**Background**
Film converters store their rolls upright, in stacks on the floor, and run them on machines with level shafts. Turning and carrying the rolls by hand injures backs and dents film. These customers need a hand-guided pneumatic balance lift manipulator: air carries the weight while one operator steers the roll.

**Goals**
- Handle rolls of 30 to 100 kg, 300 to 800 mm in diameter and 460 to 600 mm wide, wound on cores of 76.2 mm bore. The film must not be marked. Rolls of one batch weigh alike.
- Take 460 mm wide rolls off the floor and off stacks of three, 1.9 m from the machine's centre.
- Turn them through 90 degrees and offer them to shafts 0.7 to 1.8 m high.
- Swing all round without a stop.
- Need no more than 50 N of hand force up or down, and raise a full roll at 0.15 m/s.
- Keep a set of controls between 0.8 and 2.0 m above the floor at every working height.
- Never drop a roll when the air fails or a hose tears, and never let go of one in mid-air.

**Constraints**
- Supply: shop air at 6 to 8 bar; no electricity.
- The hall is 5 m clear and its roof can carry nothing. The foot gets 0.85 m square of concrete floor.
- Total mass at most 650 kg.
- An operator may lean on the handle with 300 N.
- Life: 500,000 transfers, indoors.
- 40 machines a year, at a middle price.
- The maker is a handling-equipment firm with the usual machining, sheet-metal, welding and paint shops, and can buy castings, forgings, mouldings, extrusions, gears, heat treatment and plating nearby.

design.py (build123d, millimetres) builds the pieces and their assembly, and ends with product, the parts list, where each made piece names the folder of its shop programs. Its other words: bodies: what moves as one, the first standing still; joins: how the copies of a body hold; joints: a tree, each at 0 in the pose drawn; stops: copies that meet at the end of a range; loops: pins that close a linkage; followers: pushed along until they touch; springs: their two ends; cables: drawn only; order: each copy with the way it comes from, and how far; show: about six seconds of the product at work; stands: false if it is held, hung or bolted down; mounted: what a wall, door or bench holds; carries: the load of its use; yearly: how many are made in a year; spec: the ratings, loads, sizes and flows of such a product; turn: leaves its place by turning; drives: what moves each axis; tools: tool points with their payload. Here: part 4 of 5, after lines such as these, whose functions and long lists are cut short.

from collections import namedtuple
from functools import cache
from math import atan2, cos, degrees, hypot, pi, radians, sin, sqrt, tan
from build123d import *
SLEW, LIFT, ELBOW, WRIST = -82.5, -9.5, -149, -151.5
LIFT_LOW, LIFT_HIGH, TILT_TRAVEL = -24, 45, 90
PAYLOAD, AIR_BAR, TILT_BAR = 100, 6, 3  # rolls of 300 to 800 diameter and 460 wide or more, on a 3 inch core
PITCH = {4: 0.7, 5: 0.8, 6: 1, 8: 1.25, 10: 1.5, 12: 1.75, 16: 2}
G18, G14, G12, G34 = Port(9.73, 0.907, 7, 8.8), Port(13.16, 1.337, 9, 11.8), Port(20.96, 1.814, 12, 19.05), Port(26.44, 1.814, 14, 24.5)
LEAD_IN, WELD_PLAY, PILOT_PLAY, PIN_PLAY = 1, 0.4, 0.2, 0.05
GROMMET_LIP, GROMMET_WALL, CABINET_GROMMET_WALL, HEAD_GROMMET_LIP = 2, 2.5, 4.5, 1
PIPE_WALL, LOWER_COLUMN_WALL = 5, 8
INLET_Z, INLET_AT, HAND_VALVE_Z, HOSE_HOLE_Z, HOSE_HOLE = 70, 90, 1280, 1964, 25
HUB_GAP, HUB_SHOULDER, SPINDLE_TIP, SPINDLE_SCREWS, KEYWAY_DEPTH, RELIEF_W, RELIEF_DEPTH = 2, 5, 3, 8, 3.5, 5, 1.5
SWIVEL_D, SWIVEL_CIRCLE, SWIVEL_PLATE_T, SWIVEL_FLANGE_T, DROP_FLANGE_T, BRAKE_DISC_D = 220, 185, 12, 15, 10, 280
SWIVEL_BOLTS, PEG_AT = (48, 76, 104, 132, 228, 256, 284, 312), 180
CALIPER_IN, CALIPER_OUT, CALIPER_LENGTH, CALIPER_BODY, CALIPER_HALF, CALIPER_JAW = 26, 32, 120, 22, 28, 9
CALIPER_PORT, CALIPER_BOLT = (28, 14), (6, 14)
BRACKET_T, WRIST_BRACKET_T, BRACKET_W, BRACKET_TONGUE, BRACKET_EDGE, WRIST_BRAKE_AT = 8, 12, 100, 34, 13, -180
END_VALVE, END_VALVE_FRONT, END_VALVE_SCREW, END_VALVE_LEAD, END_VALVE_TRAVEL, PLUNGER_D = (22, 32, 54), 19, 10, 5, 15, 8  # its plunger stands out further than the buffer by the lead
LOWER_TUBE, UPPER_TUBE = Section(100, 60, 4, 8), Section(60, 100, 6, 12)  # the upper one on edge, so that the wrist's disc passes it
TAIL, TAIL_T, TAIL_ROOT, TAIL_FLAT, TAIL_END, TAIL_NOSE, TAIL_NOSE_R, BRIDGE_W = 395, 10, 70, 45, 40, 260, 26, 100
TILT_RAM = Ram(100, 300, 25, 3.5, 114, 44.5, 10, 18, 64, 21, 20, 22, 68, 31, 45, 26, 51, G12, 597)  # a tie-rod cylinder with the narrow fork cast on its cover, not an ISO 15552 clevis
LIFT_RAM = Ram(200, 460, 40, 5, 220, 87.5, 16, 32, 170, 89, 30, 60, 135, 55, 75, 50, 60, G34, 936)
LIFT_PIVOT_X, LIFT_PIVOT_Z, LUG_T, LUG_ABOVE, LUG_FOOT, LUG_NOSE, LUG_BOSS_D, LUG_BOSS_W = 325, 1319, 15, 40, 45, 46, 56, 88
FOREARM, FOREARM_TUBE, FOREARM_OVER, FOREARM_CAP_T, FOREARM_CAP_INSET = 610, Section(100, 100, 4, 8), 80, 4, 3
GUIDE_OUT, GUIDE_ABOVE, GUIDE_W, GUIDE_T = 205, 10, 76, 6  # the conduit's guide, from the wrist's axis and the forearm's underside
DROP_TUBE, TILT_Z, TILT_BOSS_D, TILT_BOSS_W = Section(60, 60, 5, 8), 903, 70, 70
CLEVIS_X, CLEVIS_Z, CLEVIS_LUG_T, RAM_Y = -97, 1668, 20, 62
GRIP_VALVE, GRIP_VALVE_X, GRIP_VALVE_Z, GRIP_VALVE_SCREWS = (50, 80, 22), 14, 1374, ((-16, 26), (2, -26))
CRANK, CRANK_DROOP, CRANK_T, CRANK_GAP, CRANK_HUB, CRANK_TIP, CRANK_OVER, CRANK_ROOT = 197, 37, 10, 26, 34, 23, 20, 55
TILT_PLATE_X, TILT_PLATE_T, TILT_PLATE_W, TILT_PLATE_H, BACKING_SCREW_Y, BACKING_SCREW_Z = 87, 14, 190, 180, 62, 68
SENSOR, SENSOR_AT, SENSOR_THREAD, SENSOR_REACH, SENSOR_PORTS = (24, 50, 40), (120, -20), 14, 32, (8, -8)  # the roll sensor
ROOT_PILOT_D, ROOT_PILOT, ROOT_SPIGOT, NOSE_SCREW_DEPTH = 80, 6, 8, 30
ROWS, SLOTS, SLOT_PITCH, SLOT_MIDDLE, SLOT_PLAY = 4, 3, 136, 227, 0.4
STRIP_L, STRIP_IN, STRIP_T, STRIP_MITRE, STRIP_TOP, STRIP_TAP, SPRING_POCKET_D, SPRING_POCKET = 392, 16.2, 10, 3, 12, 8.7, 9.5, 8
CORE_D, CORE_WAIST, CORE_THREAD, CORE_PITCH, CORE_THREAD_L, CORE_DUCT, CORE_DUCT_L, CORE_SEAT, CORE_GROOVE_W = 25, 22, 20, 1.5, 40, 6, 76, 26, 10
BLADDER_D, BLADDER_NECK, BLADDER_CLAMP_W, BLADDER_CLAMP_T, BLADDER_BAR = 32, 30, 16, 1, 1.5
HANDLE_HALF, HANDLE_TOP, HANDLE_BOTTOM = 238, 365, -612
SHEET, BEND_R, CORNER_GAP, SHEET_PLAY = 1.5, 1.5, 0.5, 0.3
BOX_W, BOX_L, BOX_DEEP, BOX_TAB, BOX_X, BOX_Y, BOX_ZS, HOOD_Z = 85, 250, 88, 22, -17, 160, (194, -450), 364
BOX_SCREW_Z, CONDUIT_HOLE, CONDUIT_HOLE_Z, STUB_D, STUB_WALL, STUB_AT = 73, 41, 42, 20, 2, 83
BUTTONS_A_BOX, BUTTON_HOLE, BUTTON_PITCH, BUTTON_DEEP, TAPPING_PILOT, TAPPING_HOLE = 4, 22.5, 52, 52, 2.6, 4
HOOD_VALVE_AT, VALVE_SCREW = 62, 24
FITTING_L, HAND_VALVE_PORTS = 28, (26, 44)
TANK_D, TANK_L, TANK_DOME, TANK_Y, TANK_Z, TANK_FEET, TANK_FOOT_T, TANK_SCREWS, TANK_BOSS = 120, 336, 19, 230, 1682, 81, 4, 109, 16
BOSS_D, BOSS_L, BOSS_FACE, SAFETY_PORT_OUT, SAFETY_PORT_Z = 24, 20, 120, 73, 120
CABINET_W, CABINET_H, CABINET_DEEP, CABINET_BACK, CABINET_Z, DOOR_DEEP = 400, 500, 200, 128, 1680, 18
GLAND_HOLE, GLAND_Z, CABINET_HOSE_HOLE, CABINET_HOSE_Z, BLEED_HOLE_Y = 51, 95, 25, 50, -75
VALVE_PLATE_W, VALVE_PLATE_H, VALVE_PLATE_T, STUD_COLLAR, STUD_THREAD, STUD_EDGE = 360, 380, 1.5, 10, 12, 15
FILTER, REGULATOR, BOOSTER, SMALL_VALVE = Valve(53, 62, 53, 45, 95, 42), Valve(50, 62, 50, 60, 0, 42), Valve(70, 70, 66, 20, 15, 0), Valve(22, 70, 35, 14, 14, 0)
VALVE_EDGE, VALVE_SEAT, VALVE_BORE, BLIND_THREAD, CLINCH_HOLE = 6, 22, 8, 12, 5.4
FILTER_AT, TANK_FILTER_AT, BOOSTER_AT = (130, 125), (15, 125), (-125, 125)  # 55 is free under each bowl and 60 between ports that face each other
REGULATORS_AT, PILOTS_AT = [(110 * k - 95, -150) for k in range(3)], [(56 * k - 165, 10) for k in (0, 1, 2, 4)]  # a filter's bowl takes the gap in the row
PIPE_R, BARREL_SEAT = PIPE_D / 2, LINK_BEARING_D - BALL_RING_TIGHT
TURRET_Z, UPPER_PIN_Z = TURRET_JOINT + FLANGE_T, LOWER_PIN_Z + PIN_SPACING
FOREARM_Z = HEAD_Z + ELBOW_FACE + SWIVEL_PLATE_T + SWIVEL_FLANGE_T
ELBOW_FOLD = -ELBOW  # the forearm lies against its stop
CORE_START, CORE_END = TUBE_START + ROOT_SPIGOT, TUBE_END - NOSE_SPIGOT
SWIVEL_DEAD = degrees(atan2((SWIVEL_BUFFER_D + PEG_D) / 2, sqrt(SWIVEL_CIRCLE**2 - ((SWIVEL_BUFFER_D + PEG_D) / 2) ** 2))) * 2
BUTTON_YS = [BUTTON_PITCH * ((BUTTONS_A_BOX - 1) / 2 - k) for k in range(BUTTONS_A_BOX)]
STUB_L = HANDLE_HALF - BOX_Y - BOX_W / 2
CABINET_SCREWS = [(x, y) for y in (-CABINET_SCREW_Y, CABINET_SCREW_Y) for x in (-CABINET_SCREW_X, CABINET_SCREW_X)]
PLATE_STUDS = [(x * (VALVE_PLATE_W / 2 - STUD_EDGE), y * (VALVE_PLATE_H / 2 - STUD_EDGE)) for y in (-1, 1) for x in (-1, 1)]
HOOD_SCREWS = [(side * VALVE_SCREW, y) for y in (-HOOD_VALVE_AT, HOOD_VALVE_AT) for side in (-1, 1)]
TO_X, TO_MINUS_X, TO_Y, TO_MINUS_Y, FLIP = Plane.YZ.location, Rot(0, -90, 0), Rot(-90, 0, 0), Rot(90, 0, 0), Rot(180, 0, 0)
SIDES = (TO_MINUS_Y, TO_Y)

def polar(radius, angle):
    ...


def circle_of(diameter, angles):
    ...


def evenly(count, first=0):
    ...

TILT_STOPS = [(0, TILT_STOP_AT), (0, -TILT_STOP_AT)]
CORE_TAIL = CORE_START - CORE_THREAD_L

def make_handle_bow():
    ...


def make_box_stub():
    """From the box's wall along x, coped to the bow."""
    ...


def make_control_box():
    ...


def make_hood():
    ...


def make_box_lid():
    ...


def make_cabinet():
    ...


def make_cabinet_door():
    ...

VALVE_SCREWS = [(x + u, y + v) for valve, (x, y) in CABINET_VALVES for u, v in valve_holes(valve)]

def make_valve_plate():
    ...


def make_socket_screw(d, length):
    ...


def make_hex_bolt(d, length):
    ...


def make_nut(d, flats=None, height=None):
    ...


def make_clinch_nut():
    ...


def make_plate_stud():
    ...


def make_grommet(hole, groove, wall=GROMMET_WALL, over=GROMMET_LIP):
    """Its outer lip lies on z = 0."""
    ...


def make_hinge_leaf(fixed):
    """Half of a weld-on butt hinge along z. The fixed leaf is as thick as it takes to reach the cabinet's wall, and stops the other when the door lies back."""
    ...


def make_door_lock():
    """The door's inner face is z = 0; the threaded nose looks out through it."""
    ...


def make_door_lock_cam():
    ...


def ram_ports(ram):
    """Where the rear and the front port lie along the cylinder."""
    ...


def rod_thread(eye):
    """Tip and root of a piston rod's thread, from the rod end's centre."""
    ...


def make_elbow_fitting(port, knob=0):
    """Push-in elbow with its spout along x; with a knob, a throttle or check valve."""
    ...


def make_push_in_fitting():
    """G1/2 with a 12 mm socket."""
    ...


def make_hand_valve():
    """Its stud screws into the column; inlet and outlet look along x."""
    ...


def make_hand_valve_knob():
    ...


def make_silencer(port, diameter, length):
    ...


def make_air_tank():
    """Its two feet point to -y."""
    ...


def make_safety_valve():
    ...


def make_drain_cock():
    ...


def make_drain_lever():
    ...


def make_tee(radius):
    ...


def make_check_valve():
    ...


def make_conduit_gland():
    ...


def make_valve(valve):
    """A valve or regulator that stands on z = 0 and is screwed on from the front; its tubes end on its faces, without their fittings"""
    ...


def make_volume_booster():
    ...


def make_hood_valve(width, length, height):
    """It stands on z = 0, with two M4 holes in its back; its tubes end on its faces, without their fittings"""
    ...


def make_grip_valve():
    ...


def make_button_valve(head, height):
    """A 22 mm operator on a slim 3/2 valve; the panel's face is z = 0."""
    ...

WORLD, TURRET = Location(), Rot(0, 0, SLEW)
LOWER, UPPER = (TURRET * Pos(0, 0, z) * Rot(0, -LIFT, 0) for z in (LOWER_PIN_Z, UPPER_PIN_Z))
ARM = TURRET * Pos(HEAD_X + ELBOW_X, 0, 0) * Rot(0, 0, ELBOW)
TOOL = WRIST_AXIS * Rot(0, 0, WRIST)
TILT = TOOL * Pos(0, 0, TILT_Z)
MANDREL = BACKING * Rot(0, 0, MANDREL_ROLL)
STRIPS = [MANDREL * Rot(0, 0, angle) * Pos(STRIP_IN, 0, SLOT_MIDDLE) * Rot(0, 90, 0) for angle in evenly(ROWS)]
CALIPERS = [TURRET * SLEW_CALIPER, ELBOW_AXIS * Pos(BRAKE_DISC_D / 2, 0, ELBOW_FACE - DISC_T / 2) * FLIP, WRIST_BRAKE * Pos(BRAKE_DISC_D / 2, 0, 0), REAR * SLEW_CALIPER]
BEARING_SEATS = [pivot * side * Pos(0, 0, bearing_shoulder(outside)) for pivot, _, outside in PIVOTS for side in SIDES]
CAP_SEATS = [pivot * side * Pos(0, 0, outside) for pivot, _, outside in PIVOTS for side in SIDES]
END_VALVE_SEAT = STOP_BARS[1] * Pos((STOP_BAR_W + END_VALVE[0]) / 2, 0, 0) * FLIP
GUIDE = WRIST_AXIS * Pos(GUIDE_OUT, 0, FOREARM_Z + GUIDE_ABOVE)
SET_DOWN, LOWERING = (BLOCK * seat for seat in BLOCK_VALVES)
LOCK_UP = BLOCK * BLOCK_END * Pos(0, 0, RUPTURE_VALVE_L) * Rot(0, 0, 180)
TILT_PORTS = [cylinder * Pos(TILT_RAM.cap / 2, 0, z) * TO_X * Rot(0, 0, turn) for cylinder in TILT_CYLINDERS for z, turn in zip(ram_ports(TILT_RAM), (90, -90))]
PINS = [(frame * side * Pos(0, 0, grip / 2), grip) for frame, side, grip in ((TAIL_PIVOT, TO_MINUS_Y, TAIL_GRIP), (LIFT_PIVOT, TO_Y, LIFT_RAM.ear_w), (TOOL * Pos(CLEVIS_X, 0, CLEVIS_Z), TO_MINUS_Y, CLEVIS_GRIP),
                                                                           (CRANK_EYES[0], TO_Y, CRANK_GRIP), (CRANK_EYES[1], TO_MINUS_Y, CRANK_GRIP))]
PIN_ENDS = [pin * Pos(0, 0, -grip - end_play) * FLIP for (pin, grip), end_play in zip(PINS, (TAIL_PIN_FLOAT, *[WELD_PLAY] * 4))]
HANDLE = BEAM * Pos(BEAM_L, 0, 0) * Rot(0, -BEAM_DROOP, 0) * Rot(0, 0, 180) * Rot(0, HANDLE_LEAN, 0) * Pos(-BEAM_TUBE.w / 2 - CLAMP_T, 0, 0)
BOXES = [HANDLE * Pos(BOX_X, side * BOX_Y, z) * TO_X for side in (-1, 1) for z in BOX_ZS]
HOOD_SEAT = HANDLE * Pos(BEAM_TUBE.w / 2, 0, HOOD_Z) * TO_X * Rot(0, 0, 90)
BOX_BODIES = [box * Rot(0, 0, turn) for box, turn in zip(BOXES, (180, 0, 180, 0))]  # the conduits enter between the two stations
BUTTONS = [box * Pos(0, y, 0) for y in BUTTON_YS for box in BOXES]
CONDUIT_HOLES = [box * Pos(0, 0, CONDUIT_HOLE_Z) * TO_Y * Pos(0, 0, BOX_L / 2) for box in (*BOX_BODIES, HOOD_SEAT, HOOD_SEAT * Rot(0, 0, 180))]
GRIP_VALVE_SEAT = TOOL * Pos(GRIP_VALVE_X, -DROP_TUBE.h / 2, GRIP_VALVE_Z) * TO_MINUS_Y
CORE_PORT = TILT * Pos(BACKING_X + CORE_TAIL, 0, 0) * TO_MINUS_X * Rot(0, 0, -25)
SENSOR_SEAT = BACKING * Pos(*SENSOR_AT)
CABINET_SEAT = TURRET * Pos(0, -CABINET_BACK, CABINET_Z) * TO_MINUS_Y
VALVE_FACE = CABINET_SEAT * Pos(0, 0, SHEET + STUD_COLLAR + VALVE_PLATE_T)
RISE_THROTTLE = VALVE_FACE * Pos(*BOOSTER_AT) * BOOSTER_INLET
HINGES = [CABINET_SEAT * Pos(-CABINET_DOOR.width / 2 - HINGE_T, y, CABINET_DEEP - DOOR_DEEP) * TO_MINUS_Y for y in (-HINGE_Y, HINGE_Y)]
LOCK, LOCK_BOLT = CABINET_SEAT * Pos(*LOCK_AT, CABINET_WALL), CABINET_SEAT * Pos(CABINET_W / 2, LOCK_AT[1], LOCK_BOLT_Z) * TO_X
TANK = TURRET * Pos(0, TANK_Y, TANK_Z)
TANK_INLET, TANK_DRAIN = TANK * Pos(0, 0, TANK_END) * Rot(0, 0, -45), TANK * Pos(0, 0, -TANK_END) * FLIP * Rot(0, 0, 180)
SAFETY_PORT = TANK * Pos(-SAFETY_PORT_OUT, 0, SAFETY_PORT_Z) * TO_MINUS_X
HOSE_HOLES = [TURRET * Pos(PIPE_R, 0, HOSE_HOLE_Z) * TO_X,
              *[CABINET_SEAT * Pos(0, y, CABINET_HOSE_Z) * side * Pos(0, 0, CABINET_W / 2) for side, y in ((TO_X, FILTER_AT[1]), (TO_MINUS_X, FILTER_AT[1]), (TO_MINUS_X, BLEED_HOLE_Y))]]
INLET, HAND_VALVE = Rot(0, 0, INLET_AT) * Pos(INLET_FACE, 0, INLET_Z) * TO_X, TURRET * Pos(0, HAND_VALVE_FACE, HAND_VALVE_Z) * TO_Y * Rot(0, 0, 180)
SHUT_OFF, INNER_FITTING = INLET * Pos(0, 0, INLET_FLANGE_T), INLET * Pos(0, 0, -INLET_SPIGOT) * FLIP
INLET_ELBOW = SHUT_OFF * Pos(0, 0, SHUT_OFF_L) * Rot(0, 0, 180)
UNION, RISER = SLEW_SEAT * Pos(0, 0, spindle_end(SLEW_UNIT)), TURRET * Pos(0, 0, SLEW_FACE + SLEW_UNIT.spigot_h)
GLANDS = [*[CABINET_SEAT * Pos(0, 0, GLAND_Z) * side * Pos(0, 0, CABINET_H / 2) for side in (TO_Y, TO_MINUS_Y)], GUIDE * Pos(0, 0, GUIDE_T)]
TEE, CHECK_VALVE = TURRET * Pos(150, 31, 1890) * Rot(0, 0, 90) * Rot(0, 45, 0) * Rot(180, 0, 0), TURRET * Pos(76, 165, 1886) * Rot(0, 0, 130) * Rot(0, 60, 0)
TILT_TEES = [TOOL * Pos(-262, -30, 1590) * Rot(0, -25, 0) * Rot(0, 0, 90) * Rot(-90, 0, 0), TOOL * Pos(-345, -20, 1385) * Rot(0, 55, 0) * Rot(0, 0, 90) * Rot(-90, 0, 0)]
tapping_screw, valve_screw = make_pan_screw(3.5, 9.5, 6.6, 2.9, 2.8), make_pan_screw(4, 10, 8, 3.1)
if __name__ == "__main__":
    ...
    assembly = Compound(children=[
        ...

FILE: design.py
        *[HANDLE * Rot(0, 0, turn) * TO_X * make_handle_bow() for turn in (180, 0)],  # Handle bow
        *[HANDLE * Rot(0, 0, turn) * Pos(HANDLE_HALF - STUB_L, 0, z + way * STUB_AT) * make_box_stub() for turn in (-90, 90) for z in BOX_ZS for way in (-1, 1)],  # Box stub
        *[box * make_control_box() for box in BOX_BODIES],  # Control box
        HOOD_SEAT * make_hood(),  # Hood-1
        *[box * Pos(0, 0, BOX_DEEP) * Rot(0, 180, 0) * make_box_lid() for box in (*BOXES, HOOD_SEAT)],  # Box lid
        *[box * Pos(0, 0, BOX_SCREW_Z) * side * Pos(0, 0, BOX_L / 2) * tapping_screw for side in SIDES for box in (*BOXES, HOOD_SEAT)],  # Lid screw
        *[seat * FLIP * make_button_valve(24, 16) for seat in BUTTONS[:4]],  # Grip button
        *[seat * FLIP * make_button_valve(24, 16) for seat in BUTTONS[8:10]],  # Brake button
        *[seat * FLIP * make_button_valve(24, 16) for seat in (*BUTTONS[10:12], *BUTTONS[14:])],  # Tilt button
        *[seat * FLIP * make_button_valve(40, 30) for seat in BUTTONS[12:14]],  # Stop button
        *[seat * FLIP * make_button_valve(24, 16) for seat in BUTTONS[4:8]],  # Release button
        *[hole * make_grommet(CONDUIT_HOLE, SHEET) for hole in CONDUIT_HOLES],  # Box grommet
        *[seat * Pos(0, 0, SHEET) * make_nut(22, 27, 5) for seat in BUTTONS],  # Button nut
        HOOD_SEAT * Pos(0, -HOOD_VALVE_AT, SHEET) * Rot(0, 0, 90) * make_hood_valve(44, 62, 36),  # Two-hand block-1
        HOOD_SEAT * Pos(0, HOOD_VALVE_AT, SHEET) * Rot(0, 0, 90) * make_hood_valve(70, 62, 30),  # Tilt valve-1
        *[HOOD_SEAT * Pos(x, y) * FLIP * valve_screw for x, y in HOOD_SCREWS],  # Valve screw
        GRIP_VALVE_SEAT * make_grip_valve(),  # Grip valve-1
        *[GRIP_VALVE_SEAT * Pos(x, y, GRIP_VALVE[2]) * make_socket_screw(4, 30) for x, y in GRIP_VALVE_SCREWS],  # Grip valve screw
        GRIP_VALVE_SEAT * Pos(-12, -GRIP_VALVE[1] / 2, GRIP_VALVE[2] / 2) * TO_MINUS_Y * make_silencer(G14, 21, 60),  # Grip silencer-1
        CABINET_SEAT * make_cabinet(),  # Cabinet-1
        CABINET_SEAT * Pos(0, 0, CABINET_DEEP) * Rot(0, 180, 0) * make_cabinet_door(),  # Cabinet door-1
        *[seat * make_hinge_leaf(True) for seat in HINGES],  # Hinge fixed leaf
        *[seat * make_hinge_leaf(False) for seat in HINGES],  # Hinge door leaf
        LOCK * make_door_lock(),  # Door lock-1
        LOCK * make_door_lock_cam(),  # Door lock cam-1
        LOCK * Pos(0, 0, SHEET) * make_nut(22, 27, 5),  # Door lock nut-1
        LOCK_BOLT * make_socket_screw(6, 25),  # Lock bolt-1
        LOCK_BOLT * Pos(0, 0, -SHEET) * FLIP * make_nut(6, 10, 5),  # Weld nut-1
        *[CABINET_SEAT * Pos(x, y, SHEET) * make_socket_screw(8, 16) for x, y in CABINET_SCREWS],  # Cabinet screw
        *[CABINET_SEAT * Pos(x, y, SHEET) * make_plate_stud() for x, y in PLATE_STUDS],  # Plate stud
        VALVE_FACE * Pos(0, 0, -VALVE_PLATE_T) * make_valve_plate(),  # Valve plate-1
        *[VALVE_FACE * Pos(x, y, -VALVE_PLATE_T) * FLIP * make_clinch_nut() for x, y in VALVE_SCREWS],  # Clinch nut
        *[VALVE_FACE * Pos(x, y) * make_nut(8) for x, y in PLATE_STUDS],  # Plate nut
        *[VALVE_FACE * Pos(*spot) * make_valve(FILTER) for spot in (FILTER_AT, TANK_FILTER_AT)],  # Filter regulator
        *[VALVE_FACE * Pos(*spot) * make_valve(REGULATOR) for spot in REGULATORS_AT[:2]],  # Balance regulator
        VALVE_FACE * Pos(*REGULATORS_AT[2]) * make_valve(REGULATOR),  # Tilt regulator-1
        VALVE_FACE * Pos(*BOOSTER_AT) * make_volume_booster(),  # Volume booster-1
        VALVE_FACE * Pos(*PILOTS_AT[0]) * make_valve(SMALL_VALVE),  # Balance valve-1
        VALVE_FACE * Pos(*PILOTS_AT[1]) * make_valve(SMALL_VALVE),  # Pilot valve-1
        VALVE_FACE * Pos(*PILOTS_AT[2]) * make_valve(SMALL_VALVE),  # Brake toggle valve-1
        VALVE_FACE * Pos(*PILOTS_AT[3]) * make_valve(SMALL_VALVE),  # Low-pressure valve-1
        *[VALVE_FACE * Pos(x, y, VALVE_SEAT) * make_socket_screw(4, 30) for x, y in VALVE_SCREWS],  # Mounting screw
        RISE_THROTTLE * make_push_in_fitting(),  # Rise throttle-1
        *[gland * make_conduit_gland() for gland in GLANDS],  # Conduit gland
        *[gland * Pos(0, 0, -wall) * FLIP * make_nut(50, 60, 8) for gland, wall in zip(GLANDS, (SHEET, SHEET, GUIDE_T))],  # Gland nut
        HOSE_HOLES[0] * make_grommet(HOSE_HOLE, PIPE_WALL + LEAD_IN),  # Column grommet-1
        *[hole * make_grommet(CABINET_HOSE_HOLE, SHEET, CABINET_GROMMET_WALL) for hole in HOSE_HOLES[1:]],  # Cabinet grommet
        TANK * make_air_tank(),  # Air tank-1
        *[TURRET * Pos(0, BOSS_FACE + TANK_FOOT_T, TANK_Z + side * TANK_SCREWS) * TO_Y * make_hex_bolt(8, 16) for side in (-1, 1)],  # Tank bolt
        TANK_INLET * make_elbow_fitting(G14),  # Tank elbow-1
        SAFETY_PORT * make_safety_valve(),  # Safety valve-1
        TANK_DRAIN * make_drain_cock(),  # Drain cock-1
        TANK_DRAIN * make_drain_lever(),  # Drain cock lever-1
        HAND_VALVE * make_hand_valve(),  # Brake hand valve-1
        HAND_VALVE * make_hand_valve_knob(),  # Hand valve knob-1
        TEE * make_tee(9),  # Hose tee-1
        *[tee * make_tee(7) for tee in TILT_TEES],  # Tilt hose tee
        CHECK_VALVE * make_check_valve(),  # Check valve-1
    ])


# ---------------------------------------------------------------- product
def of(name, first=1, last=None):
    """The names of copies first to last."""
    return [f"{name}-{k}" for k in range(first, (last or first) + 1)]


def ones(*names):
    return [f"{name}-1" for name in names]


def spot(frame, x=0, y=0, z=0):
    return [round(v, 3) for v in (frame * Pos(x, y, z)).position]


def way(frame, x=0, y=0, z=0):
    return [round(v, 6) for v in ((frame * Pos(x, y, z)).position - frame.position).normalized()]


def put(names, frame=None, x=0, y=0, z=0):
    """A step of the order: the copies come from (x, y, z) of that frame."""
    names = [names] if isinstance(names, str) else names
    return {"put": names, "from": way(frame, x, y, z), "travel": round(hypot(x, y, z))} if frame else {"put": names}


def put_by(names, frame, *moves):
    """A step with several straight moves, from the place outward."""
    return {"put": names, "path": [[round(v, 2) for v in (frame * Pos(*move)).position - frame.position] for move in moves]}


def round_flange(name, first, frame, rise, sectors):
    """Eight fasteners of a bolt circle, sector by sector: they come in from the side, then along the axis."""
    each = 8 // len(sectors)
    return [put_by(of(name, first + each * k, first + each * (k + 1) - 1), frame, (0, 0, rise), (*polar(200, angle), 0)) for k, angle in enumerate(sectors)]


def nuts_round(kind, first, frame, sectors):
    return [step for name in ("washer", "nut") for step in round_flange(f"{kind} {name}", first, frame, -24, sectors)]


def group(name, *steps):
    return {"group": name, "steps": list(steps)}


def joined(kind, *pairs):
    """Each pair is two names or two lists of names: all of the one are joined to all of the other."""
    listed = lambda names: [names] if isinstance(names, str) else names
    return [[a, b, kind] for first, second in pairs for a in listed(first) for b in listed(second)]


def made(material, finish, *names):
    return {name: {"folder": name.lower().replace(" ", "_"), "material": material, "finish": finish} for name in names}


def threaded(material, finish, name, *threads):
    return {name: {**made(material, finish, name)[name], "threads": list(threads)}}


def standard(size, *names, finish="zinc steel"):
    return {name: {"bought": size, "finish": finish} for name in names}


def bought(what, finish, material, grams, *threads):
    return {"bought": what, "finish": finish, "material": material, "grams": grams, **({"threads": list(threads)} if threads else {})}


def thread(male, d, pitch, start, end):
    return {"male": male, "d": d, "pitch": pitch, "from": list(start), "to": list(end)}


def stud(d, pitch, length):
    return thread(True, d, pitch, (0, 0, 0), (0, 0, -length))


def pipe_stud(port):
    return stud(port.d, port.pitch, port.depth)


def swivel_parts(name, unit):
    bearing, nut, title = unit.bearing, unit.nut, f"tapered roller bearing {unit.bearing.name}, {unit.bearing.bore} x {unit.bearing.od} x {unit.bearing.width}"
    return {f"{name} bearing cup": bought(title, "steel", "bearing steel 100Cr6", round(0.35 * bearing.grams)),
            f"{name} bearing cone": bought(title, "steel", "bearing steel 100Cr6", round(0.65 * bearing.grams)),
            f"{name} seal": bought(f"rotary shaft seal {unit.seal} x {bearing.od} x {unit.seal_t} NBR", "black rubber", "rubber NBR", bearing.od - 40),
            f"{name} tab washer": bought(f"tab washer MB{nut.size}", "steel", "steel DC01", nut.washer_grams),
            f"{name} lock nut": bought(f"slotted lock nut KM{nut.size}, M{bearing.bore} x {nut.pitch}", "steel", "steel C45", nut.grams, thread(False, bearing.bore, nut.pitch, (0, 0, 0), (0, 0, nut.t)))}


def ram_parts(name, ram, eye, title, grams):
    port = lambda z: thread(False, ram.port.d, ram.port.pitch, (ram.cap / 2, 0, z), (ram.cap / 2 - ram.port.depth - 3, 0, z))
    (tip, root), (cap, tube, head, tie, rod, end) = rod_thread(eye), grams
    return {f"{name} cylinder cap": bought(title, "black paint", "aluminium A380", cap, port(ram_ports(ram)[0])),
            f"{name} cylinder tube": bought(title, "aluminium", "aluminium 6063-T6", tube),
            f"{name} cylinder head": bought(title, "black paint", "aluminium A380", head, port(ram_ports(ram)[1])),
            f"{name} cylinder tie rod": bought(title, "zinc steel", "steel C45", tie),
            f"{name} piston rod": bought(title, "chrome", "steel C45", rod, thread(True, eye.thread, eye.pitch, (0, 0, root), (0, 0, tip))),
            f"{name} rod end": bought(f"rod end bearing ISO 8139, M{eye.thread} x {eye.pitch}, bore {eye.bore}", "zinc steel", "steel C45", end,
                                      thread(False, eye.thread, eye.pitch, (0, 0, -eye.reach), (0, 0, eye.engaged + 3 - eye.reach)))}


def valve(what, grams, *threads):
    return bought(what, "aluminium", "aluminium A380", grams, *threads)


def hood_valve(what, grams):
    return valve(what, grams, *[thread(False, 4, PITCH[4], (0, side * VALVE_SCREW, 0), (0, side * VALVE_SCREW, BLIND_THREAD)) for side in (-1, 1)])


def button(what, finish):
    return bought(what, finish, "PA6-GF30", 60, stud(22, 1.5, 14))


def ram_copies(name, k):
    return [f"{name} cylinder {part}-{k}" for part in ("cap", "tube", "head")] + of(f"{name} cylinder tie rod", 4 * k - 3, 4 * k)


def bearing(name, k):
    return [f"{name} bearing cup-{k}", f"{name} bearing cone-{k}"]


def link_bearings(link):
    """The numbers of the lower (0) or upper (1) link's bearings: turret near and far, head near and far."""
    return [2 * link + k for k in (1, 2, 5, 6)]

def hub_steps(name, seat):
    return [put(bearing(name, 1), seat, z=-70), put(f"{name} seal-1", seat, z=-40), put(bearing(name, 2), seat, z=70)]


def nut_steps(name, seat):
    return [put(f"{name} tab washer-1", seat, z=50), put(f"{name} lock nut-1", seat, z=50)]


def link_steps(link):
    return [put([f"Link bearing outer ring-{k}", f"Link bearing inner ring-{k}"], BEARING_SEATS[k - 1], z=40) for k in link_bearings(link)]


def cap_steps(first, last):
    """With the pin in, each end gets its support ring and then its cap."""
    return [put(names, CAP_SEATS[k - 1], z=30) for k in range(first, last + 1) for names in (f"Support ring-{k}", f"Pin cap-{k}", of("Cap screw", 4 * k - 3, 4 * k))]


def pin_steps(k, pin, washer, travel):
    return [put(pin, PINS[k - 1][0], z=travel), put(washer, PIN_ENDS[k - 1], z=10), put(f"Pin screw with thread lock-{k}", PIN_ENDS[k - 1], z=25)]


def caliper_steps(k):
    return [put([f"Brake caliper-{k}", *of("Brake pad", 2 * k - 1, 2 * k)], CALIPERS[k - 1], x=80), put(of("Caliper screw", 2 * k - 1, 2 * k), CALIPERS[k - 1], z=35)]


def spindle_group(name, k, seat, *pegs):
    return group(f"{name.lower()} spindle", put(f"{name} spindle-1"), put(f"Spindle plate-{k}", seat, z=-40), put(of("Spindle screw", 8 * k - 7, 8 * k), seat, z=-35),
                 put(f"Brake disc-{k}", seat, z=260), *[put(peg, seat, z=40) for peg in pegs])


def ram_group(name, title, k, cylinder, *fittings):
    return group(title, put(ram_copies(name, k) + [f"{name} piston rod-{k}"]), put(f"{name} rod nut-{k}", cylinder, z=90), put(f"{name} rod end-{k}", cylinder, z=70), put(list(fittings), cylinder, x=30))


def row_steps(k):
    return [put(of("Gripping lug", 3 * k - 2, 3 * k), STRIPS[k - 1], z=20), put(of("Lug screw", 6 * k - 5, 6 * k), STRIPS[k - 1], z=25)]


def stop(joint, at, first, second):
    return {"joint": joint, "at": round(at, 2), "between": [first, second]}


def hinge(name, on, moves, frame, axis, **more):
    return {"name": name, "type": "hinge", "on": on, "moves": moves, "at": spot(frame), "axis": way(frame, *axis), **more}


def slide(name, on, moves, frame, low, high, **more):
    return {"name": name, "type": "slide", "on": on, "moves": moves, "at": spot(frame), "axis": way(frame, z=1), "range": [round(low, 2), round(high, 2)], **more}


def loop(first, second, frame):
    return {"between": [first, second], "at": spot(frame), "axis": way(frame, y=1)}


def lift_length(angle):
    return hypot(LIFT_PIVOT_X - TAIL * cos(radians(angle)), UPPER_PIN_Z - TAIL * sin(radians(angle)) - LIFT_PIVOT_Z)


def tilt_length(angle):
    x, z = polar(CRANK, 180 + CRANK_DROOP - angle)
    return hypot(x - CLEVIS_X, TILT_Z + z - CLEVIS_Z)


def lever(length, angle):
    """A cylinder's arm about its joint, in metres."""
    return (length(angle - 0.5) - length(angle + 0.5)) / radians(1) / 1000


def pull(ram, bar):
    """Newtons on the rod side."""
    return bar / 10 * pi / 4 * (ram.bore**2 - ram.rod**2)


YELLOW, S235, S355 = "#f2c812 paint", "mild steel S235", "structural steel S355"
UP, ACROSS = (0, 0, 1), (0, -1, 0)
LIFT_RANGE = [LIFT_LOW - LIFT, LIFT_HIGH - LIFT]
WRIST_PEG = WRIST - 90 + PEG_AT - WRIST_BRAKE_AT  # from the buffer
ELBOW_RANGE, WRIST_RANGE = [0, 2 * ELBOW_FOLD], [round(SWIVEL_DEAD - WRIST_PEG, 2), round(360 - SWIVEL_DEAD - WRIST_PEG, 2)]
# At the regulated pressure: rated where the lever is shortest, peak where it is longest
LIFT_TORQUES = [int(pull(LIFT_RAM, AIR_BAR) * lever(lift_length, angle)) for angle in range(LIFT_LOW, LIFT_HIGH + 1)]
TILT_TORQUES = [int(2 * pull(TILT_RAM, TILT_BAR) * lever(tilt_length, angle)) for angle in range(TILT_TRAVEL + 1)]
GRIP_FORCE = round((AIR_BAR - BLADDER_BAR) / 10 * (STRIP_L - 2 * BLADDER_CLAMP_W) * BLADDER_D, -2)  # less the pressure that stretches the rubber
CORE_FRICTION, GRIP_MARGIN = 0.3, 3  # hatched steel in a paper core
TOOL_POINT = spot(MANDREL, z=SLOT_MIDDLE)
LIFT_TITLE, TILT_TITLE = "low-friction pneumatic cylinder, bore 200, stroke 460, rear clevis", "pneumatic cylinder, bore 100, stroke 300, rear clevis"
CALIPER_TITLE, BALL_TITLE = "pneumatic disc brake caliper, spring applied, 1100 N at the disc", "deep groove ball bearing 6308-2RS, 40 x 90 x 23"
UNION_TITLE, COCK_TITLE, HAND_VALVE_TITLE = "rotary air union G1/2, one passage", "drain ball cock G1/4", "3/2 hand valve, 6 mm push-in, stud M8"
END_VALVE_TITLE = "plunger 3/2 air valve, normally open, spring return, shuts after 2 of its 15 travel"
SHUT_OFF_TITLE, HINGE_TITLE, LOCK_TITLE = "lockable venting ball valve G1/2", "weld-on butt hinge 60 long, stopping at 180 degrees", "quarter-turn cam lock 22 mm with wave spring, cam 35"


def hose(d, finish, *runs):
    """A smooth line through runs of (body, frame, points); it leaves and arrives along its first and last leg."""
    points = [(body, (frame * Pos(*point)).position) for body, frame, *run in runs for point in run]
    legs = [after - before for (_, before), (_, after) in zip(points, points[1:])]
    headings = [legs[0], *[a.normalized() * b.length + b.normalized() * a.length for a, b in zip(legs, legs[1:])], legs[-1]]
    if len(legs) > 2:
        headings[1], headings[-2] = legs[0], legs[-1]
    return {"d": d, "finish": finish, "through": [[body, [round(v, 1) for v in point], [round(v, 3) for v in heading.normalized()]] for (body, point), heading in zip(points, headings)]}


def on_turret(*points):
    return ("turret", TURRET, *points)


def on_tool(*points):
    return ("drop arm", TOOL, *points)


def in_cabinet(*points):
    return ("turret", VALVE_FACE, *points)


def in_hood(*points):
    return ("drop arm", HOOD_SEAT, *points)


def entering(box, end, x, z):
    """A conduit comes in through the grommet in one end of a box, x and z off its middle."""
    return ("drop arm", box, *[(x, end * y, CONDUIT_HOLE_Z + z) for y in (BOX_L / 2 + 12, MOUTH)])


def leaving(box, end, x, z):
    body, frame, outside, inside = entering(box, end, x, z)
    return (body, frame, inside, outside)


def button_tube(box, end, y, side):
    """From a button's back over its neighbours into the conduit: side -1 is its feed, 1 its outlet, 0 its twin's signal."""
    behind = BUTTONS_A_BOX * (BUTTON_YS[0] - end * y) / BUTTON_PITCH
    lane, over = side * (5 + behind), BUTTON_DEEP + 20 + (0 if side else behind - 4)
    mouth = (side * 8, CONDUIT_HOLE_Z + 6) if end > 0 else (side * 3, CONDUIT_HOLE_Z + 9)
    along = [(lane, at, over) for at in (y + end * 16, y + end * 20, end * (BUTTON_YS[0] - 4), end * BUTTON_YS[0])] if end * y < BUTTON_YS[0] else [(lane, y + end * 11, BUTTON_DEEP + 14)]
    return hose(3, BLUE, ("drop arm", box, (side * 5, y, BUTTON_DEEP), (side * 5, y, BUTTON_DEEP + 3), *along, *[(mouth[0], end * at, mouth[1]) for at in (MOUTH - 3, MOUTH)]))


def on_head(*points):
    return ("tilt head", TILT, *points)


def small_port(k, along):
    """A tube leaves the front of one of the cabinet's four small valves."""
    x, y = PILOTS_AT[k]
    return [(x, y + along, 35), (x, y + along, 40)]


def block_port(seat, along):
    """A tube leaves the front of one of the two valves on the port block."""
    return ("lift barrel", seat, (0, along, SMALL_VALVE.height), (0, along, SMALL_VALVE.height + 8))


def end_port(side):
    return ("turret", END_VALVE_SEAT, *[(0, side * 8, END_VALVE_FRONT - END_VALVE[2] - out) for out in (0, 10)])


def backward(run):
    body, frame, *points = run
    return (body, frame, *points[::-1])


def to_gland(x, z):
    """Up through the cabinet's top gland, x and z off its middle."""
    return [(x, y, GLAND_Z - SHEET - STUD_COLLAR - VALVE_PLATE_T + z) for y in (CABINET_H / 2 - 25, CABINET_H / 2 - 10)]


def strap(body, frame, section):
    """A tie round a box section and the conduit that lies on it."""
    side, under, top, r = section.w / 2 + 3, -section.h / 2 - 3, section.h / 2 + CONDUIT_D + 3, section.r
    half = [(1, top), (18, top - 8), (side - 3, -under - 3), (side, -under - 2 * r), (side, under + r), (side - r, under)]
    return hose(3, BLACK, (body, frame, *[(0, y, z) for y, z in half], *[(0, -y, z) for y, z in half[::-1]]))


def caliper_port(body, k):
    return (body, CALIPERS[k], (CALIPER_OUT + 16, *CALIPER_PORT), (CALIPER_OUT + 10, *CALIPER_PORT))


BLACK, BLUE, CLEAR, RED = "black plastic", "#1f6fe0 plastic", "#d9d2bd plastic", "#d8403c plastic"
TIES, LINK_STRAPS, FOREARM_STRAPS = (212, 12, -255), (620, 900), (260, 480)
CONDUIT_D, MOUTH = 42, 115
SIGNAL_PORTS = ((12, 24), (12,), (12, 24), ())  # roll and release; release buttons; run and brake; none

# All-pneumatic: no volts, no boards. One supply, 6 to 8 bar
# Supply: floor hose, lockable shut-off valve, rotary union, slew spindle, riser, tee. One leg of the tee feeds filter regulator 1 (pilot air and brakes: it falls
#   when the supply fails), the other the check valve, the tank and filter regulator 2 (working air for lift, tilt and grip). Both are set to 6 bar.
#   The drain cock empties the tank.
# Stop: the pilot air passes the low-pressure valve and both stop buttons in series and is then the run air. Every other button, the brakes and with them the lock-up valve's pilot live on run air,
#   so a stop or a failed supply shuts the lift cylinder both ways, centres the tilt valve and closes the brakes, and the bladder stays shut.
#   The low-pressure valve vents the run air as soon as the supply sinks below its setting, while the working air still carries the load.
# Stations: the upper and the lower pair of boxes are alike. One box has grip, release, brakes and stop, the other grip, release, tilt up and tilt down.
#   All but the stops spring back, and what stays set is held by one valve, so either station undoes what the other began.
#   A lower button feeds through the exhaust port of its upper twin, which has a third tube for it.
# Grip: two grip buttons through the two-hand block set the grip valve; clear 8 mm tube to the check valve in the bladder's core. That opens outward only on the
#   release signal, so a lost supply or a pulled tube leaves the roll gripped.
# Balance: the detented balance valve passes one balance regulator to the booster's pilot: empty (2.7 bar) or loaded (4.0 bar, set to the weight of the batch).
#   The grip line feeds the 3/2 roll sensor, so only a gripped roll against the pads sets it to loaded; gripping thin air can't send the arm up. It then stays loaded,
#   whatever the sensor does, until the release signal resets it, whose pilot is the larger.
# Lift: booster, 16 mm hose, lock-up valve, rupture valve, port block, rod side. Nothing on this way is throttled, so the arm floats: its lift stays within 40 N
#   from the floor to 38 degrees. A fixed throttle in the booster's supply holds the lightest roll's rise to 0.5 m/s; the rupture valve shuts when the tool falls as fast.
#   Block and valves are screwed solid to the cylinder's port, and a lost signal tube shuts the lock-up or the lowering valve.
# Release: two buttons in series. While they are held, the pilot valve shuts the lock-up valve, and their signal goes through the end valve to the set-down valve.
#   Above its setting (0.4 bar under the empty pressure) that opens the lowering valve, which bleeds the cylinder through the block's nozzle (70 mm/s at the tool).
#   Only when the roll is set down and the tool leans on it does the cylinder fall below it, and the signal becomes the release, which resets balance valve and grip valve and opens the bladder's check.
#   One degree above the lower buffer the tail shuts and vents the end valve: lowering stops, and an arm on its buffer can't pass for a roll that is set down.
# Tilt: the tilt regulator (3 bar, twice what the roll needs) feeds the 5/3 tilt valve in the hood; 8 mm tubes by two tees to the four throttle valves. Each check
#   is piloted from the other line of its cylinder: with the valve centred both lines are vented and all four are shut.
# Brakes: spring applied; each push of a brake button throws the toggle valve, which releases them by 6 mm tubes, the slew's two through their own hand valve.
#   The same air opens the lock-up valve through the pilot valve, so the brakes park the lift too.
CABLES = [
    hose(12, CLEAR, ("column", INLET_ELBOW, (29, 0, 23), (40, 0, 23)), ("column", WORLD, (105, 186, 58), (155, 142, 47), (230, 100, 36), (330, 62, 23), (385, 65, 23), (470, 105, 7),
                                                                        (530, 190, 6), (545, 290, 6), (500, 470, 6), (488, 547, 6))),
    # The riser winds once round the pipe: slack to draw the inlet's flange out
    hose(12, BLACK, ("column", INNER_FITTING, (0, 0, FITTING_L), (0, 0, FITTING_L + 8)),
         ("column", WORLD, (-15, 10, 90), *[(*polar(70, 240 + 60 * k), 140 + 55 * k) for k in range(7)], (0, -25, 600)), ("column", UNION, (0, 0, 120), (0, 0, 78))),
    hose(12, BLACK, ("turret", RISER, (0, 0, FITTING_L), (0, 0, 90)), on_turret((0, 0, 1850), (40, 0, 1945), (PIPE_R, 0, HOSE_HOLE_Z), (146, -4, 1938)), ("turret", TEE, (-28, 0, 0), (-22, 0, 0))),
    hose(12, BLACK, ("turret", TEE, (22, 0, 0), (28, 0, 0)), on_turret((135, 88, 1858)), ("turret", CHECK_VALVE, (0, 0, -30), (0, 0, -22))),
    hose(12, BLACK, ("turret", CHECK_VALVE, (0, 0, 22), (0, 0, 26)), ("turret", TANK_INLET, (24, 0, 15), (19, 0, 15))),
    hose(12, BLACK, ("turret", TEE, (0, 0, 22), (0, 0, 32)), on_turret((150, -35, 1809), (215, -80, 1785), (262, -135, 1798)), ("turret", CABINET_SEAT, (210, FILTER_AT[1], CABINET_HOSE_Z), (157, FILTER_AT[1], CABINET_HOSE_Z))),
    hose(12, BLACK, on_turret((-73, 230, 1613), (-78, 230, 1613), (-118, 203, 1595), (-131, 164, 1551), (-139, 120, 1512), (-148, 20, 1482), (-153, -75, 1440), (-130, -140, 1360), (-62, -200, 1325)),
         ("turret", GLANDS[1], (8, 0, 40), (8, 0, -20)), in_cabinet((55, -165, 76), (76, -60, 42), (82, 45, 26), (82, 85, 26), (45, 125, 26), (42, 125, 26))),
    # Lift: booster to lock-up valve, and its pilot
    hose(16, BLACK, in_cabinet((-160, 125, 37), (-215, 125, 37)), on_turret((-320, -192, 1806), (-455, -188, 1830)), ("lift barrel", LOCK_UP, (50, 0, 28), (36, 0, 28))),
    hose(4, BLACK, in_cabinet(*small_port(1, -12), (-116, -28, 72), (-156, -70, 56), (-188, -78, 37), (-215, -78, 37)), on_turret((-330, -175, 1610), (-450, -125, 1650)),
         ("lift barrel", LOCK_UP, (15, 0, 140), (0, 0, 80), (0, 0, 63))),
    # Release: a branch from the conduit to the end valve, on to the set-down valve, and from that to the lowering valve or back to the balance valve
    hose(4, BLACK, on_turret((96, -133, 2572), (85, -133, 2595), (10, -130, 2700), (-45, -90, 2785), (-80, -25, 2775)), backward(end_port(1))),
    hose(4, BLACK, end_port(-1), on_turret((-115, 0, 2785), (-200, -60, 2795), (-300, -120, 2680), (-380, -135, 2400), (-520, -110, 2150), (-620, -50, 2030)), backward(block_port(SET_DOWN, -12))),
    hose(4, BLACK, block_port(SET_DOWN, 12), ("lift barrel", SET_DOWN, (-14, 12, 57)), backward(block_port(LOWERING, 12))),
    hose(4, BLACK, block_port(SET_DOWN, 0), ("lift barrel", SET_DOWN, (40, -25, 75), (150, -110, 40)), on_turret((-440, -175, 1700), (-320, -182, 1625)),
         in_cabinet((-215, -71, 37), (-188, -71, 37), (-162, -62, 62), (-160, -25, 88), (-168, 16, 72), *small_port(0, 24)[::-1])),
    # Slew brake: to the hand valve, and from it to both calipers
    hose(6, BLACK, in_cabinet(*small_port(2, -24), (-48, -55, 78), (-25, -170, 92)), ("turret", GLANDS[1], (-8, 0, -15), (-8, 0, 30)),
         on_turret((-35, -212, 1310), (-125, -170, 1268), (-212, -55, 1244), (-215, 35, 1244), (-140, 124, 1276)), ("turret", HAND_VALVE, (45, 0, HAND_VALVE_PORTS[0]), (20, 0, HAND_VALVE_PORTS[0]))),
    hose(6, BLACK, ("turret", HAND_VALVE, (20, 0, HAND_VALVE_PORTS[1]), (40, 0, HAND_VALVE_PORTS[1])),
         on_turret((-130, 128, 1268), (-200, 40, 1243), (-200, -50, 1243), (-115, -148, 1255), (20, -180, 1255), (170, -110, 1215), (250, -30, 1190), (262, 10, 1188)), caliper_port("turret", 0)),
    hose(6, BLACK, ("turret", HAND_VALVE, (20, 0, HAND_VALVE_PORTS[1]), (40, 0, HAND_VALVE_PORTS[1])), on_turret((-135, 130, 1260), (-215, 75, 1225), (-258, 22, 1195), (-262, -10, 1188)), caliper_port("turret", 3)),
    hose(CONDUIT_D, BLACK, ("turret", GLANDS[0], (0, 0, -10), (0, 0, 50)), on_turret((0, -188, 2130), (10, -160, 2400), (130, -125, 2600)), ("upper link", UPPER, (380, -45, 112), (560, -3, 75), *[(x, 0, 73) for x in LINK_STRAPS], (950, 0, 74), (1040, 0, 92)),
         ("elbow head", TURRET, (1270, 0, 2620), (1470, 0, 2880)), ("forearm", ARM, (-30, 0, 2900), (20, -10, 2700), (180, 0, 2599), *[(x, 0, 2593) for x in FOREARM_STRAPS], (540, 0, 2598), (690, 0, 2640), (783, 0, 2600)),
         ("forearm", GUIDE, (0, 0, 40), (0, 0, 10), (0, 0, -15), (38, 55, -105), (80, 130, -185), (83, 156, -260), (50, 138, -345)), on_tool((-130, 30, 1985), (-112, 62, 1880), (-140, 92, 1795), (-185, 122, 1715), (-228, 132, 1610), (-252, 112, 1500),
                 (-245, 40, 1390), (-275, -30, 1305), (-350, -75, 1206), (-388, -75, 1110), (-384, -20, 1035), (-388, 50, 1075), (-410, 58, 1165), (-425, 50, 1270), (-426, 48, 1290))),
    # To the elbow's and the wrist's brake. The raised arm takes up the slack that hangs beside the upper link
    hose(10, BLACK, ("upper link", UPPER, (1020, 26, 66), (1060, 36, 60), (1170, 38, -10), (1300, 38, -20), (1460, 42, -20), (1570, 52, 66)), ("elbow head", TURRET, (1630, 52, 2325), (1645, 52, 2275), (1645, 52, 2215), (1646, 52, 2192), (1690, 52, 2152), (1770, 45, 2158), (1820, 33, 2190),
                                                                                                            (1834, 20, 2270), (1915, -18, 2360), (1932, -28, 2405)), caliper_port("elbow head", 1)),
    hose(12, BLACK, ("forearm", ARM, (280, -22, 2592), (286, -40, 2590), (305, -80, 2520), (335, -12, 2410), (360, 2, 2358), (380, -3, 2338))),
    hose(6, RED, ("forearm", ARM, (380, -3, 2338), (386, -5, 2332), (402, -24, 2310)), caliper_port("forearm", 2)),
    # In the cabinet: working air to the booster, the three regulators and the grip valve; both balance regulators to the balance valve, and that to the booster
    hose(12, BLACK, in_cabinet((-12, 125, FILTER.height / 2)), ("turret", RISE_THROTTLE, (0, 0, FITTING_L))),
    hose(6, BLUE, in_cabinet((-12, 103, 14), (-15, 103, 14), (-30, 78, 14), (-28, -110, 20), (-64, -150, 25), (-70, -150, 25))),
    hose(6, BLUE, in_cabinet((-12, 103, 42), (-15, 103, 42), (-32, 78, 42), (-42, -118, 36), (-16, -150, 25), (-10, -150, 25))),
    hose(8, BLUE, in_cabinet((-12, 147, 42), (-16, 147, 42), (-44, 120, 62), (-34, -45, 64), (20, -92, 58), (64, -120, 32), (95, -150, 25), (100, -150, 25))),
    hose(8, BLUE, in_cabinet((-12, 147, 14), (-16, 147, 14), (-46, 168, 40), *to_gland(-12, -4))),
    hose(4, BLUE, in_cabinet((-120, -150, 25), (-125, -150, 25), (-150, -120, 30), (-166, -50, 50), *small_port(0, -24)[::-1])),
    hose(4, BLUE, in_cabinet((40, -150, 25), (45, -150, 25), (58, -128, 45), (20, -75, 85), (-140, -20, 88), *small_port(0, -12)[::-1])),
    hose(4, BLUE, in_cabinet(*small_port(0, 0), (-160, 35, 85), (-132, 100, 95), (-125, 125, 72), (-125, 125, 66))),
    hose(4, BLUE, in_cabinet(*small_port(2, -12), (-81, 4, 64), *small_port(1, 0)[::-1])),  # brake air to the pilot valve
    hose(8, BLUE, in_cabinet((103, 125, 26), (99, 125, 26), (60, 122, 52), (54, 64, 78), *small_port(3, 12)[::-1])),  # pilot air to the low-pressure valve
    # Up the conduit: pilot air for the stop buttons, tilt air, the small valves' five signals, and the brakes' tube
    hose(8, BLUE, in_cabinet(*small_port(3, -12), (56, 50, 98), (54, 130, 88), (42, 182, 78), *to_gland(12, -4))),
    hose(8, BLUE, in_cabinet((150, -150, 25), (154, -150, 25), (178, -134, 34), (180, -100, 48), (174, -40, 70), (160, 60, 100), (75, 165, 110), *to_gland(10, 8))),
    *[hose(4, BLUE, in_cabinet(*small_port(k, along), (x + 6, y + along + 28, 82 + along), (x / 2, 150, 102 + along), *to_gland(6 * k - 10, along / 3))) for k, (x, y) in enumerate(PILOTS_AT) for along in SIGNAL_PORTS[k]],
    hose(6, RED, in_cabinet(*small_port(2, 0), (-42, 40, 112), (-5, 150, 132), *to_gland(0, 14))),
    # In the boxes and the hood: the buttons' tubes; the tilt valve's feed, outlets and pilots; the two-hand block's inputs and output
    *[button_tube(box, end, y, side) for box, end in zip(BOXES, (-1, 1, -1, 1)) for y in BUTTON_YS for side in (-1, 1)],
    *[button_tube(box, -1, y, 0) for box, ys in ((BOXES[0], BUTTON_YS[:-1]), (BOXES[2], BUTTON_YS)) for y in ys],
    hose(8, BLUE, in_hood((0, 70, 32), (0, 70, 35), (0, 92, 56), (0, MOUTH - 3, 52), (0, MOUTH, 52))),
    *[hose(8, BLUE, in_hood((side * 18, 45, 32), (side * 18, 45, 36), (side * 20, 15, 64), (side * 18, -65, 56), (side * 8, 3 - MOUTH, 36), (side * 8, -MOUTH, 36))) for side in (-1, 1)],
    *[hose(3, BLUE, in_hood((side * 20, 86, 32), (side * 20, 86, 35), (side * 12, 99, 43), (side * 3, MOUTH - 3, 34), (side * 3, MOUTH, 34))) for side in (-1, 1)],
    *[hose(3, BLUE, in_hood((x, -72, 38), (x, -72, 41), (x, -86, 54), (x / 2, 3 - MOUTH, 51), (x / 2, -MOUTH, 51))) for x in (-8, 0, 8)],
    # Hood and boxes
    hose(16, BLACK, leaving(HOOD_SEAT, 1, 0, 9), on_tool((-442, -212, 1425), (-448, -200, 1356), (-452, -150, 1325), (-440, -100, 1362), (-428, -50, 1398), (-412, -5, 1365), (-416, 36, 1300), (-417, 39, 1290))),
    hose(16, BLACK, leaving(HOOD_SEAT, 1, 0, -9), ("drop arm", HANDLE, (44, -226, 312), *[(25, -226, z) for z in (TIES[0], TIES[1], -200)], (24, -200, -280)),
         entering(BOXES[1], 1, 0, -9)),
    hose(16, BLACK, leaving(BOXES[0], -1, 0, -9), ("drop arm", HANDLE, (36, -200, 0), (42, -218, -60), (40, -208, -125), (32, -172, -205)), entering(BOXES[1], 1, -8, 6)),
    hose(16, BLACK, leaving(BOXES[1], 1, 8, 6), on_tool((-542, -105, 878), (-542, 20, 872), (-552, 105, 874)), entering(BOXES[3], 1, -8, 6)),
    hose(16, BLACK, leaving(BOXES[3], 1, 0, -9), on_tool((-545, 195, 920), (-520, 200, 1019), (-532, 175, 1130)), entering(BOXES[2], -1, 0, 9)),
    hose(16, BLACK, leaving(BOXES[3], 1, 8, 6), on_tool((-505, 178, 916), (-420, 150, 980), (-392, 105, 1061), (-415, 95, 1200), (-420, 70, 1310), (-424, 58, 1335))),
    hose(16, BLACK, leaving(BOXES[0], -1, 0, 9), on_tool((-505, -120, 1145), (-478, -70, 1140), (-432, -42, 1180), (-402, -25, 1250), (-410, 10, 1310), (-416, 24, 1318))),
    hose(16, BLACK, leaving(HOOD_SEAT, -1, 0, 9), on_tool((-420, 180, 1485), (-378, 160, 1468), (-380, 100, 1445), (-415, 55, 1410), (-430, 52, 1320), (-430, 52, 1290))),
    # Grip
    hose(16, BLACK, ("drop arm", GRIP_VALVE_SEAT, (-12, 74, 11), (-12, 84, 11)), on_tool((-1, -75, 1515), (-20, -135, 1548), (-75, -160, 1557), (-168, -150, 1542), (-280, -120, 1499), (-362, -80, 1420), (-395, -40, 1345),
                                                                                       (-408, 25, 1300), (-410, 32, 1296))),
    hose(8, CLEAR, ("drop arm", GRIP_VALVE_SEAT, (15, 18, 40), (15, 18, 44)), on_tool((29, -102, 1360), (20, -125, 1305), (0, -172, 1248), (-48, -200, 1187), (-108, -200, 1085), (-134, -190, 1003), (-123, -170, 945), (-85, -142, 918),
                                                                                    (-31, -120, 920)), on_head((15, -105, 48), (48, -72, 72), (64, -36, 62)), ("tilt head", CORE_PORT, (20, 0, 11), (15, 0, 11))),
    # Tilt: from the hood to a tee for the cap ends and a tee for the rod ends
    hose(14, BLACK, leaving(HOOD_SEAT, -1, 8, -6), on_tool((-440, 180, 1440), (-410, 110, 1360), (-396, 10, 1325), (-392, -52, 1385), (-378, -60, 1460), (-354, -60, 1520), (-347, -59, 1531))),
    hose(8, BLUE, on_tool((-347, -59, 1531), (-340, -58, 1541)), ("drop arm", TILT_TEES[0], (0, 0, 35), (0, 0, 17))),
    hose(14, BLACK, leaving(HOOD_SEAT, -1, -8, -6), on_tool((-425, 180, 1505), (-378, 110, 1490), (-385, 20, 1450)), ("drop arm", TILT_TEES[1], (0, 0, 50), (0, 0, 40))),
    hose(8, BLUE, ("drop arm", TILT_TEES[1], (0, 0, 40), (0, 0, 17))),
    *[hose(8, BLACK, ("drop arm", TILT_TEES[0], (17 * side, 0, 0), (22 * side, 0, 0)), on_tool((-245, y, 1570), (-205, 62 * side, 1560)), (f"tilt barrel {k}", TILT_PORTS[2 * k - 2], (34, 0, 23), (29, 0, 23)))
      for k, side, y in ((1, -1, -80), (2, 1, 35))],
    *[hose(8, BLUE, ("drop arm", TILT_TEES[1], (17 * side, 0, 0), (22 * side, 0, 0)), on_tool((-333, y, 1371), (-325, y + side * 3, 1364))) for side, y in ((-1, -66), (1, 26))],
    *[hose(10, BLACK, on_tool((-325, y, 1364), (-317, y + side * 3, 1358), (-245, 64 * side, 1325)), (f"tilt barrel {k}", TILT_PORTS[2 * k - 1], (36, 0, 23), (29, 0, 23))) for k, side, y in ((1, -1, -69), (2, 1, 29))],
    # Crossed pilots: each check is opened from the inlet of the valve at the cylinder's other end
    *[hose(4, BLACK, (f"tilt barrel {k}", TILT_PORTS[2 * k - own], (8, 0, 46), (30, 0, 46)), (f"tilt barrel {k}", TILT_PORTS[2 * k - other], (60, 12, 32), (11, 8, 30))) for k in (1, 2) for own, other in ((1, 2), (2, 1))],
    # To the tilt head: a conduit with the release and roll signals
    hose(14, BLACK, on_tool((-432, -48, 1392), (-438, -50, 1380), (-438, -50, 1308), (-400, -48, 1262), (-305, -55, 1248), (-250, -85, 1222), (-182, -128, 1190), (-108, -116, 1182), (-70, -50, 1194),
                            (-62, 30, 1194), (-35, 85, 1180), (-15, 108, 1080), (-15, 125, 1000)), on_head((0, 135, 45), (8, 138, 32))),
    hose(4, BLUE, on_head((8, 138, 32), (11, 139, 27), (22, 128, -15)), ("tilt head", SENSOR_SEAT, (0, SENSOR_PORTS[1], -SENSOR[2] - 10), (0, SENSOR_PORTS[1], -SENSOR[2]))),
    hose(4, BLUE, on_head((8, 138, 32), (11, 139, 27), (36, 132, 24), (52, 105, 58), (58, 55, 68), (60, 24, 45), (64, 10, 16), (64, 2, 3))),
    hose(4, BLUE, on_head((74, 3, 5), (73, 8, 14), (70, 26, 48), (68, 60, 64), (58, 100, 52), (38, 116, 10)), ("tilt head", SENSOR_SEAT, (0, SENSOR_PORTS[0], -SENSOR[2] - 8), (0, SENSOR_PORTS[0], -SENSOR[2]))),
    # Cable ties
    *[strap("upper link", UPPER * Pos(x, 0, 0), UPPER_TUBE) for x in LINK_STRAPS],
    *[strap("forearm", ARM * Pos(x, 0, FOREARM_Z + FOREARM_TUBE.h / 2), FOREARM_TUBE) for x in FOREARM_STRAPS],
    *[hose(2, BLACK, ("drop arm", HANDLE * Pos(0, -HANDLE_HALF, z), (-14.5, 0), (-14.5, -2), (0, -14.5), (28, 3), (34, 14), (22, 21), (-3, 14.5), (-14.5, 2), (-14.5, 0.5))) for z in TIES],
    *[hose(2, BLACK, ("drop arm", GRIP_VALVE_SEAT, (-26.5, y, 1), (-26.5, y, 17), (-20, y, 23.5), (-10, y, 23.5), (4, (y + 3 * past) / 4, 24), (15, past, 26), (40, y - 1, 31), (100, y + 16, 50))) for y, past in ((25, 28), (16, 8))],
    hose(3, CLEAR, ("drop arm", TOOL * Pos(-114, 46, 1935) * Rot(15, 5, 0), *circle_of(CONDUIT_D + 4, evenly(8, -40)), polar(CONDUIT_D / 2 + 2, -42))),
]
PLATE_VALVES = [*of("Filter regulator", 1, 2), *of("Balance regulator", 1, 2), *ones("Tilt regulator", "Volume booster", "Balance valve", "Pilot valve", "Brake toggle valve", "Low-pressure valve")]

product = {
    "name": "Pneumatic balance lift manipulator arm with a tilting roll mandrel",
    "yearly": 40,
    "pieces": {
        **made(S235, YELLOW, "Base plate", "Base strut", "Column flange", "Seat flange", "Column gusset", "Slew deck", "Disc ring", "Column boss", "Inlet boss", "Cabinet saddle",
               "Forearm cap", "Conduit guide", "Wrist brake bracket", "Backing plate", "Handle beam", "Guard rail", "Handle post", "Handle bow", "Box stub"),
        **made(S355, YELLOW, "Lower column", "Column collar", "Slew sleeve", "Upper column", "Slew hub", "Elbow hub", "Wrist hub", "Lift lug", "Lug boss", "Lug saddle", "Turret plate", "Turret floor", "Turret web", "Turret rib", "Stop bar", "Lower link", "Upper link",
               "Turret barrel", "Head barrel", "Tail plate", "Tail bridge", "Head cheek", "Head floor", "Head front", "Head roof", "Elbow flange", "Wrist flange", "Hub flange",
               "Forearm", "Forearm block", "Drop flange", "Drop arm", "Neck gusset", "Hanger plate", "Hanger gusset", "Clevis lug", "Clevis foot", "Stop post", "Tilt boss", "Stop pad", "Stop lug", "Crank", "Arm clamp plate", "Post clamp plate"),
        **threaded(S355, YELLOW, "Spindle plate", thread(False, 12, PITCH[12], (*polar(SWIVEL_CIRCLE / 2, PEG_AT), 0), (*polar(SWIVEL_CIRCLE / 2, PEG_AT), SWIVEL_PLATE_T))),
        **threaded(S355, YELLOW, "Tilt plate", *[thread(False, 12, PITCH[12], (x, y, 0), (x, y, TILT_PLATE_T)) for x, y in TILT_STOPS]),
        **made(S355, "zinc steel", "Slew plate", "Slew brake bracket", "Pin cap", "Peg sleeve"),
        **made(S235, "zinc steel", "Keeper plate", "Tail spacer", "Inlet flange"),
        **made(S235, "blackened steel", "Hub cap", "Large end washer", "Small end washer"),
        **made("stainless steel 430", "stainless steel", "Slew brake disc", "Brake disc"),
        **made("alloy steel 42CrMo4", "steel", "Slew spindle"), **made("steel C45", "steel", "Elbow spindle", "Wrist spindle"),
        **made("alloy steel 42CrMo4", "zinc steel", "Turret pin", "Head pin", "Tail pin", "Lug pin", "Clevis pin", "Crank pin", "Tilt pin"),
        **made("rubber EPDM", "black rubber", "Outer pad", "Inner pad", "Radial pad"),
        **made(S355, "chrome", "Mandrel tube", "Mandrel nose"),
        **threaded(S355, "chrome", "Mandrel root", thread(False, CORE_THREAD, CORE_PITCH, (0, 0, -ROOT_PILOT), (0, 0, CORE_START))),
        **threaded("steel C45", "zinc steel", "Bladder core", thread(True, CORE_THREAD, CORE_PITCH, (0, 0, CORE_TAIL), (0, 0, CORE_START - RELIEF_W))),
        **made("aluminium 6061-T6", "aluminium", "Lug strip", "Port block"),
        **made("steel C45", "blackened steel", "Gripping lug"),
        **made("spring steel", "steel", "Lug spring"),
        **made("steel DC01", YELLOW, "Control box", "Hood", "Box lid", "Hand hole cover"),
        **made("steel DC01", "#e6e7e3 paint", "Cabinet", "Cabinet door"),
        **made("galvanised steel DX51D", "zinc steel", "Valve plate"),
        # Lug, nose, peg, buffer, mounting and valve screws and the tank's bolts go in with thread lock; the handle's clamp bolts are drawn to 14 N m
        **standard("ISO7089 M16", "Anchor washer", "Column washer"), **standard("ISO4032 M16", "Anchor nut", "Column nut"),

        **standard("ISO4762 M16x60", "Column screw"), **standard("ISO4762 M16x50", "Slew plate screw"), **standard("ISO4026 M12x35", "Levelling screw"),
        **standard("ISO4762 M12x40", "Slew spindle screw"), **standard("ISO4762 M12x30", "Stop peg"), **standard("ISO4017 M12x50", "Flange bolt", "Tilt stop screw"),
        **standard("ISO7089 M12", "Flange washer"), **standard("ISO4032 M12", "Flange nut", "Tilt stop nut"), **standard("ISO4035 M20x1.5", "Tilt rod nut"),
        **standard("ISO10642 M10x25", "Spindle screw"), **standard("ISO4762 M10x25", "Mandrel screw"), **standard("ISO10642 M10x60", "Nose screw"), **standard("ISO4762 M10x16", "Buffer screw"),
        **standard("ISO4762 M8x25", "Disc screw", "Caliper screw"), **standard("ISO4762 M8x20", "Clevis screw"), **standard("ISO4762 M6x20", "Backing screw"), **standard("ISO4762 M8x16", "Pin screw with thread lock", "Cabinet screw"),
        **standard("ISO4762 M8x12", "Cheek screw", finish="blackened steel"), **standard("ISO4762 M5x16", "Inlet screw"), **standard("CLINCH M4", "Clinch nut"),
        **standard("ISO4017 M8x90", "Arm clamp bolt"), **standard("ISO4017 M8x70", "Post clamp bolt"), **standard("ISO4017 M8x16", "Tank bolt"),
        **standard("ISO4032 M8", "Clamp nut", "Plate nut"), **standard("ISO4762 M6x16", "Cap screw", "Keeper screw"), **standard("ISO4762 M6x25", "Lock bolt"),
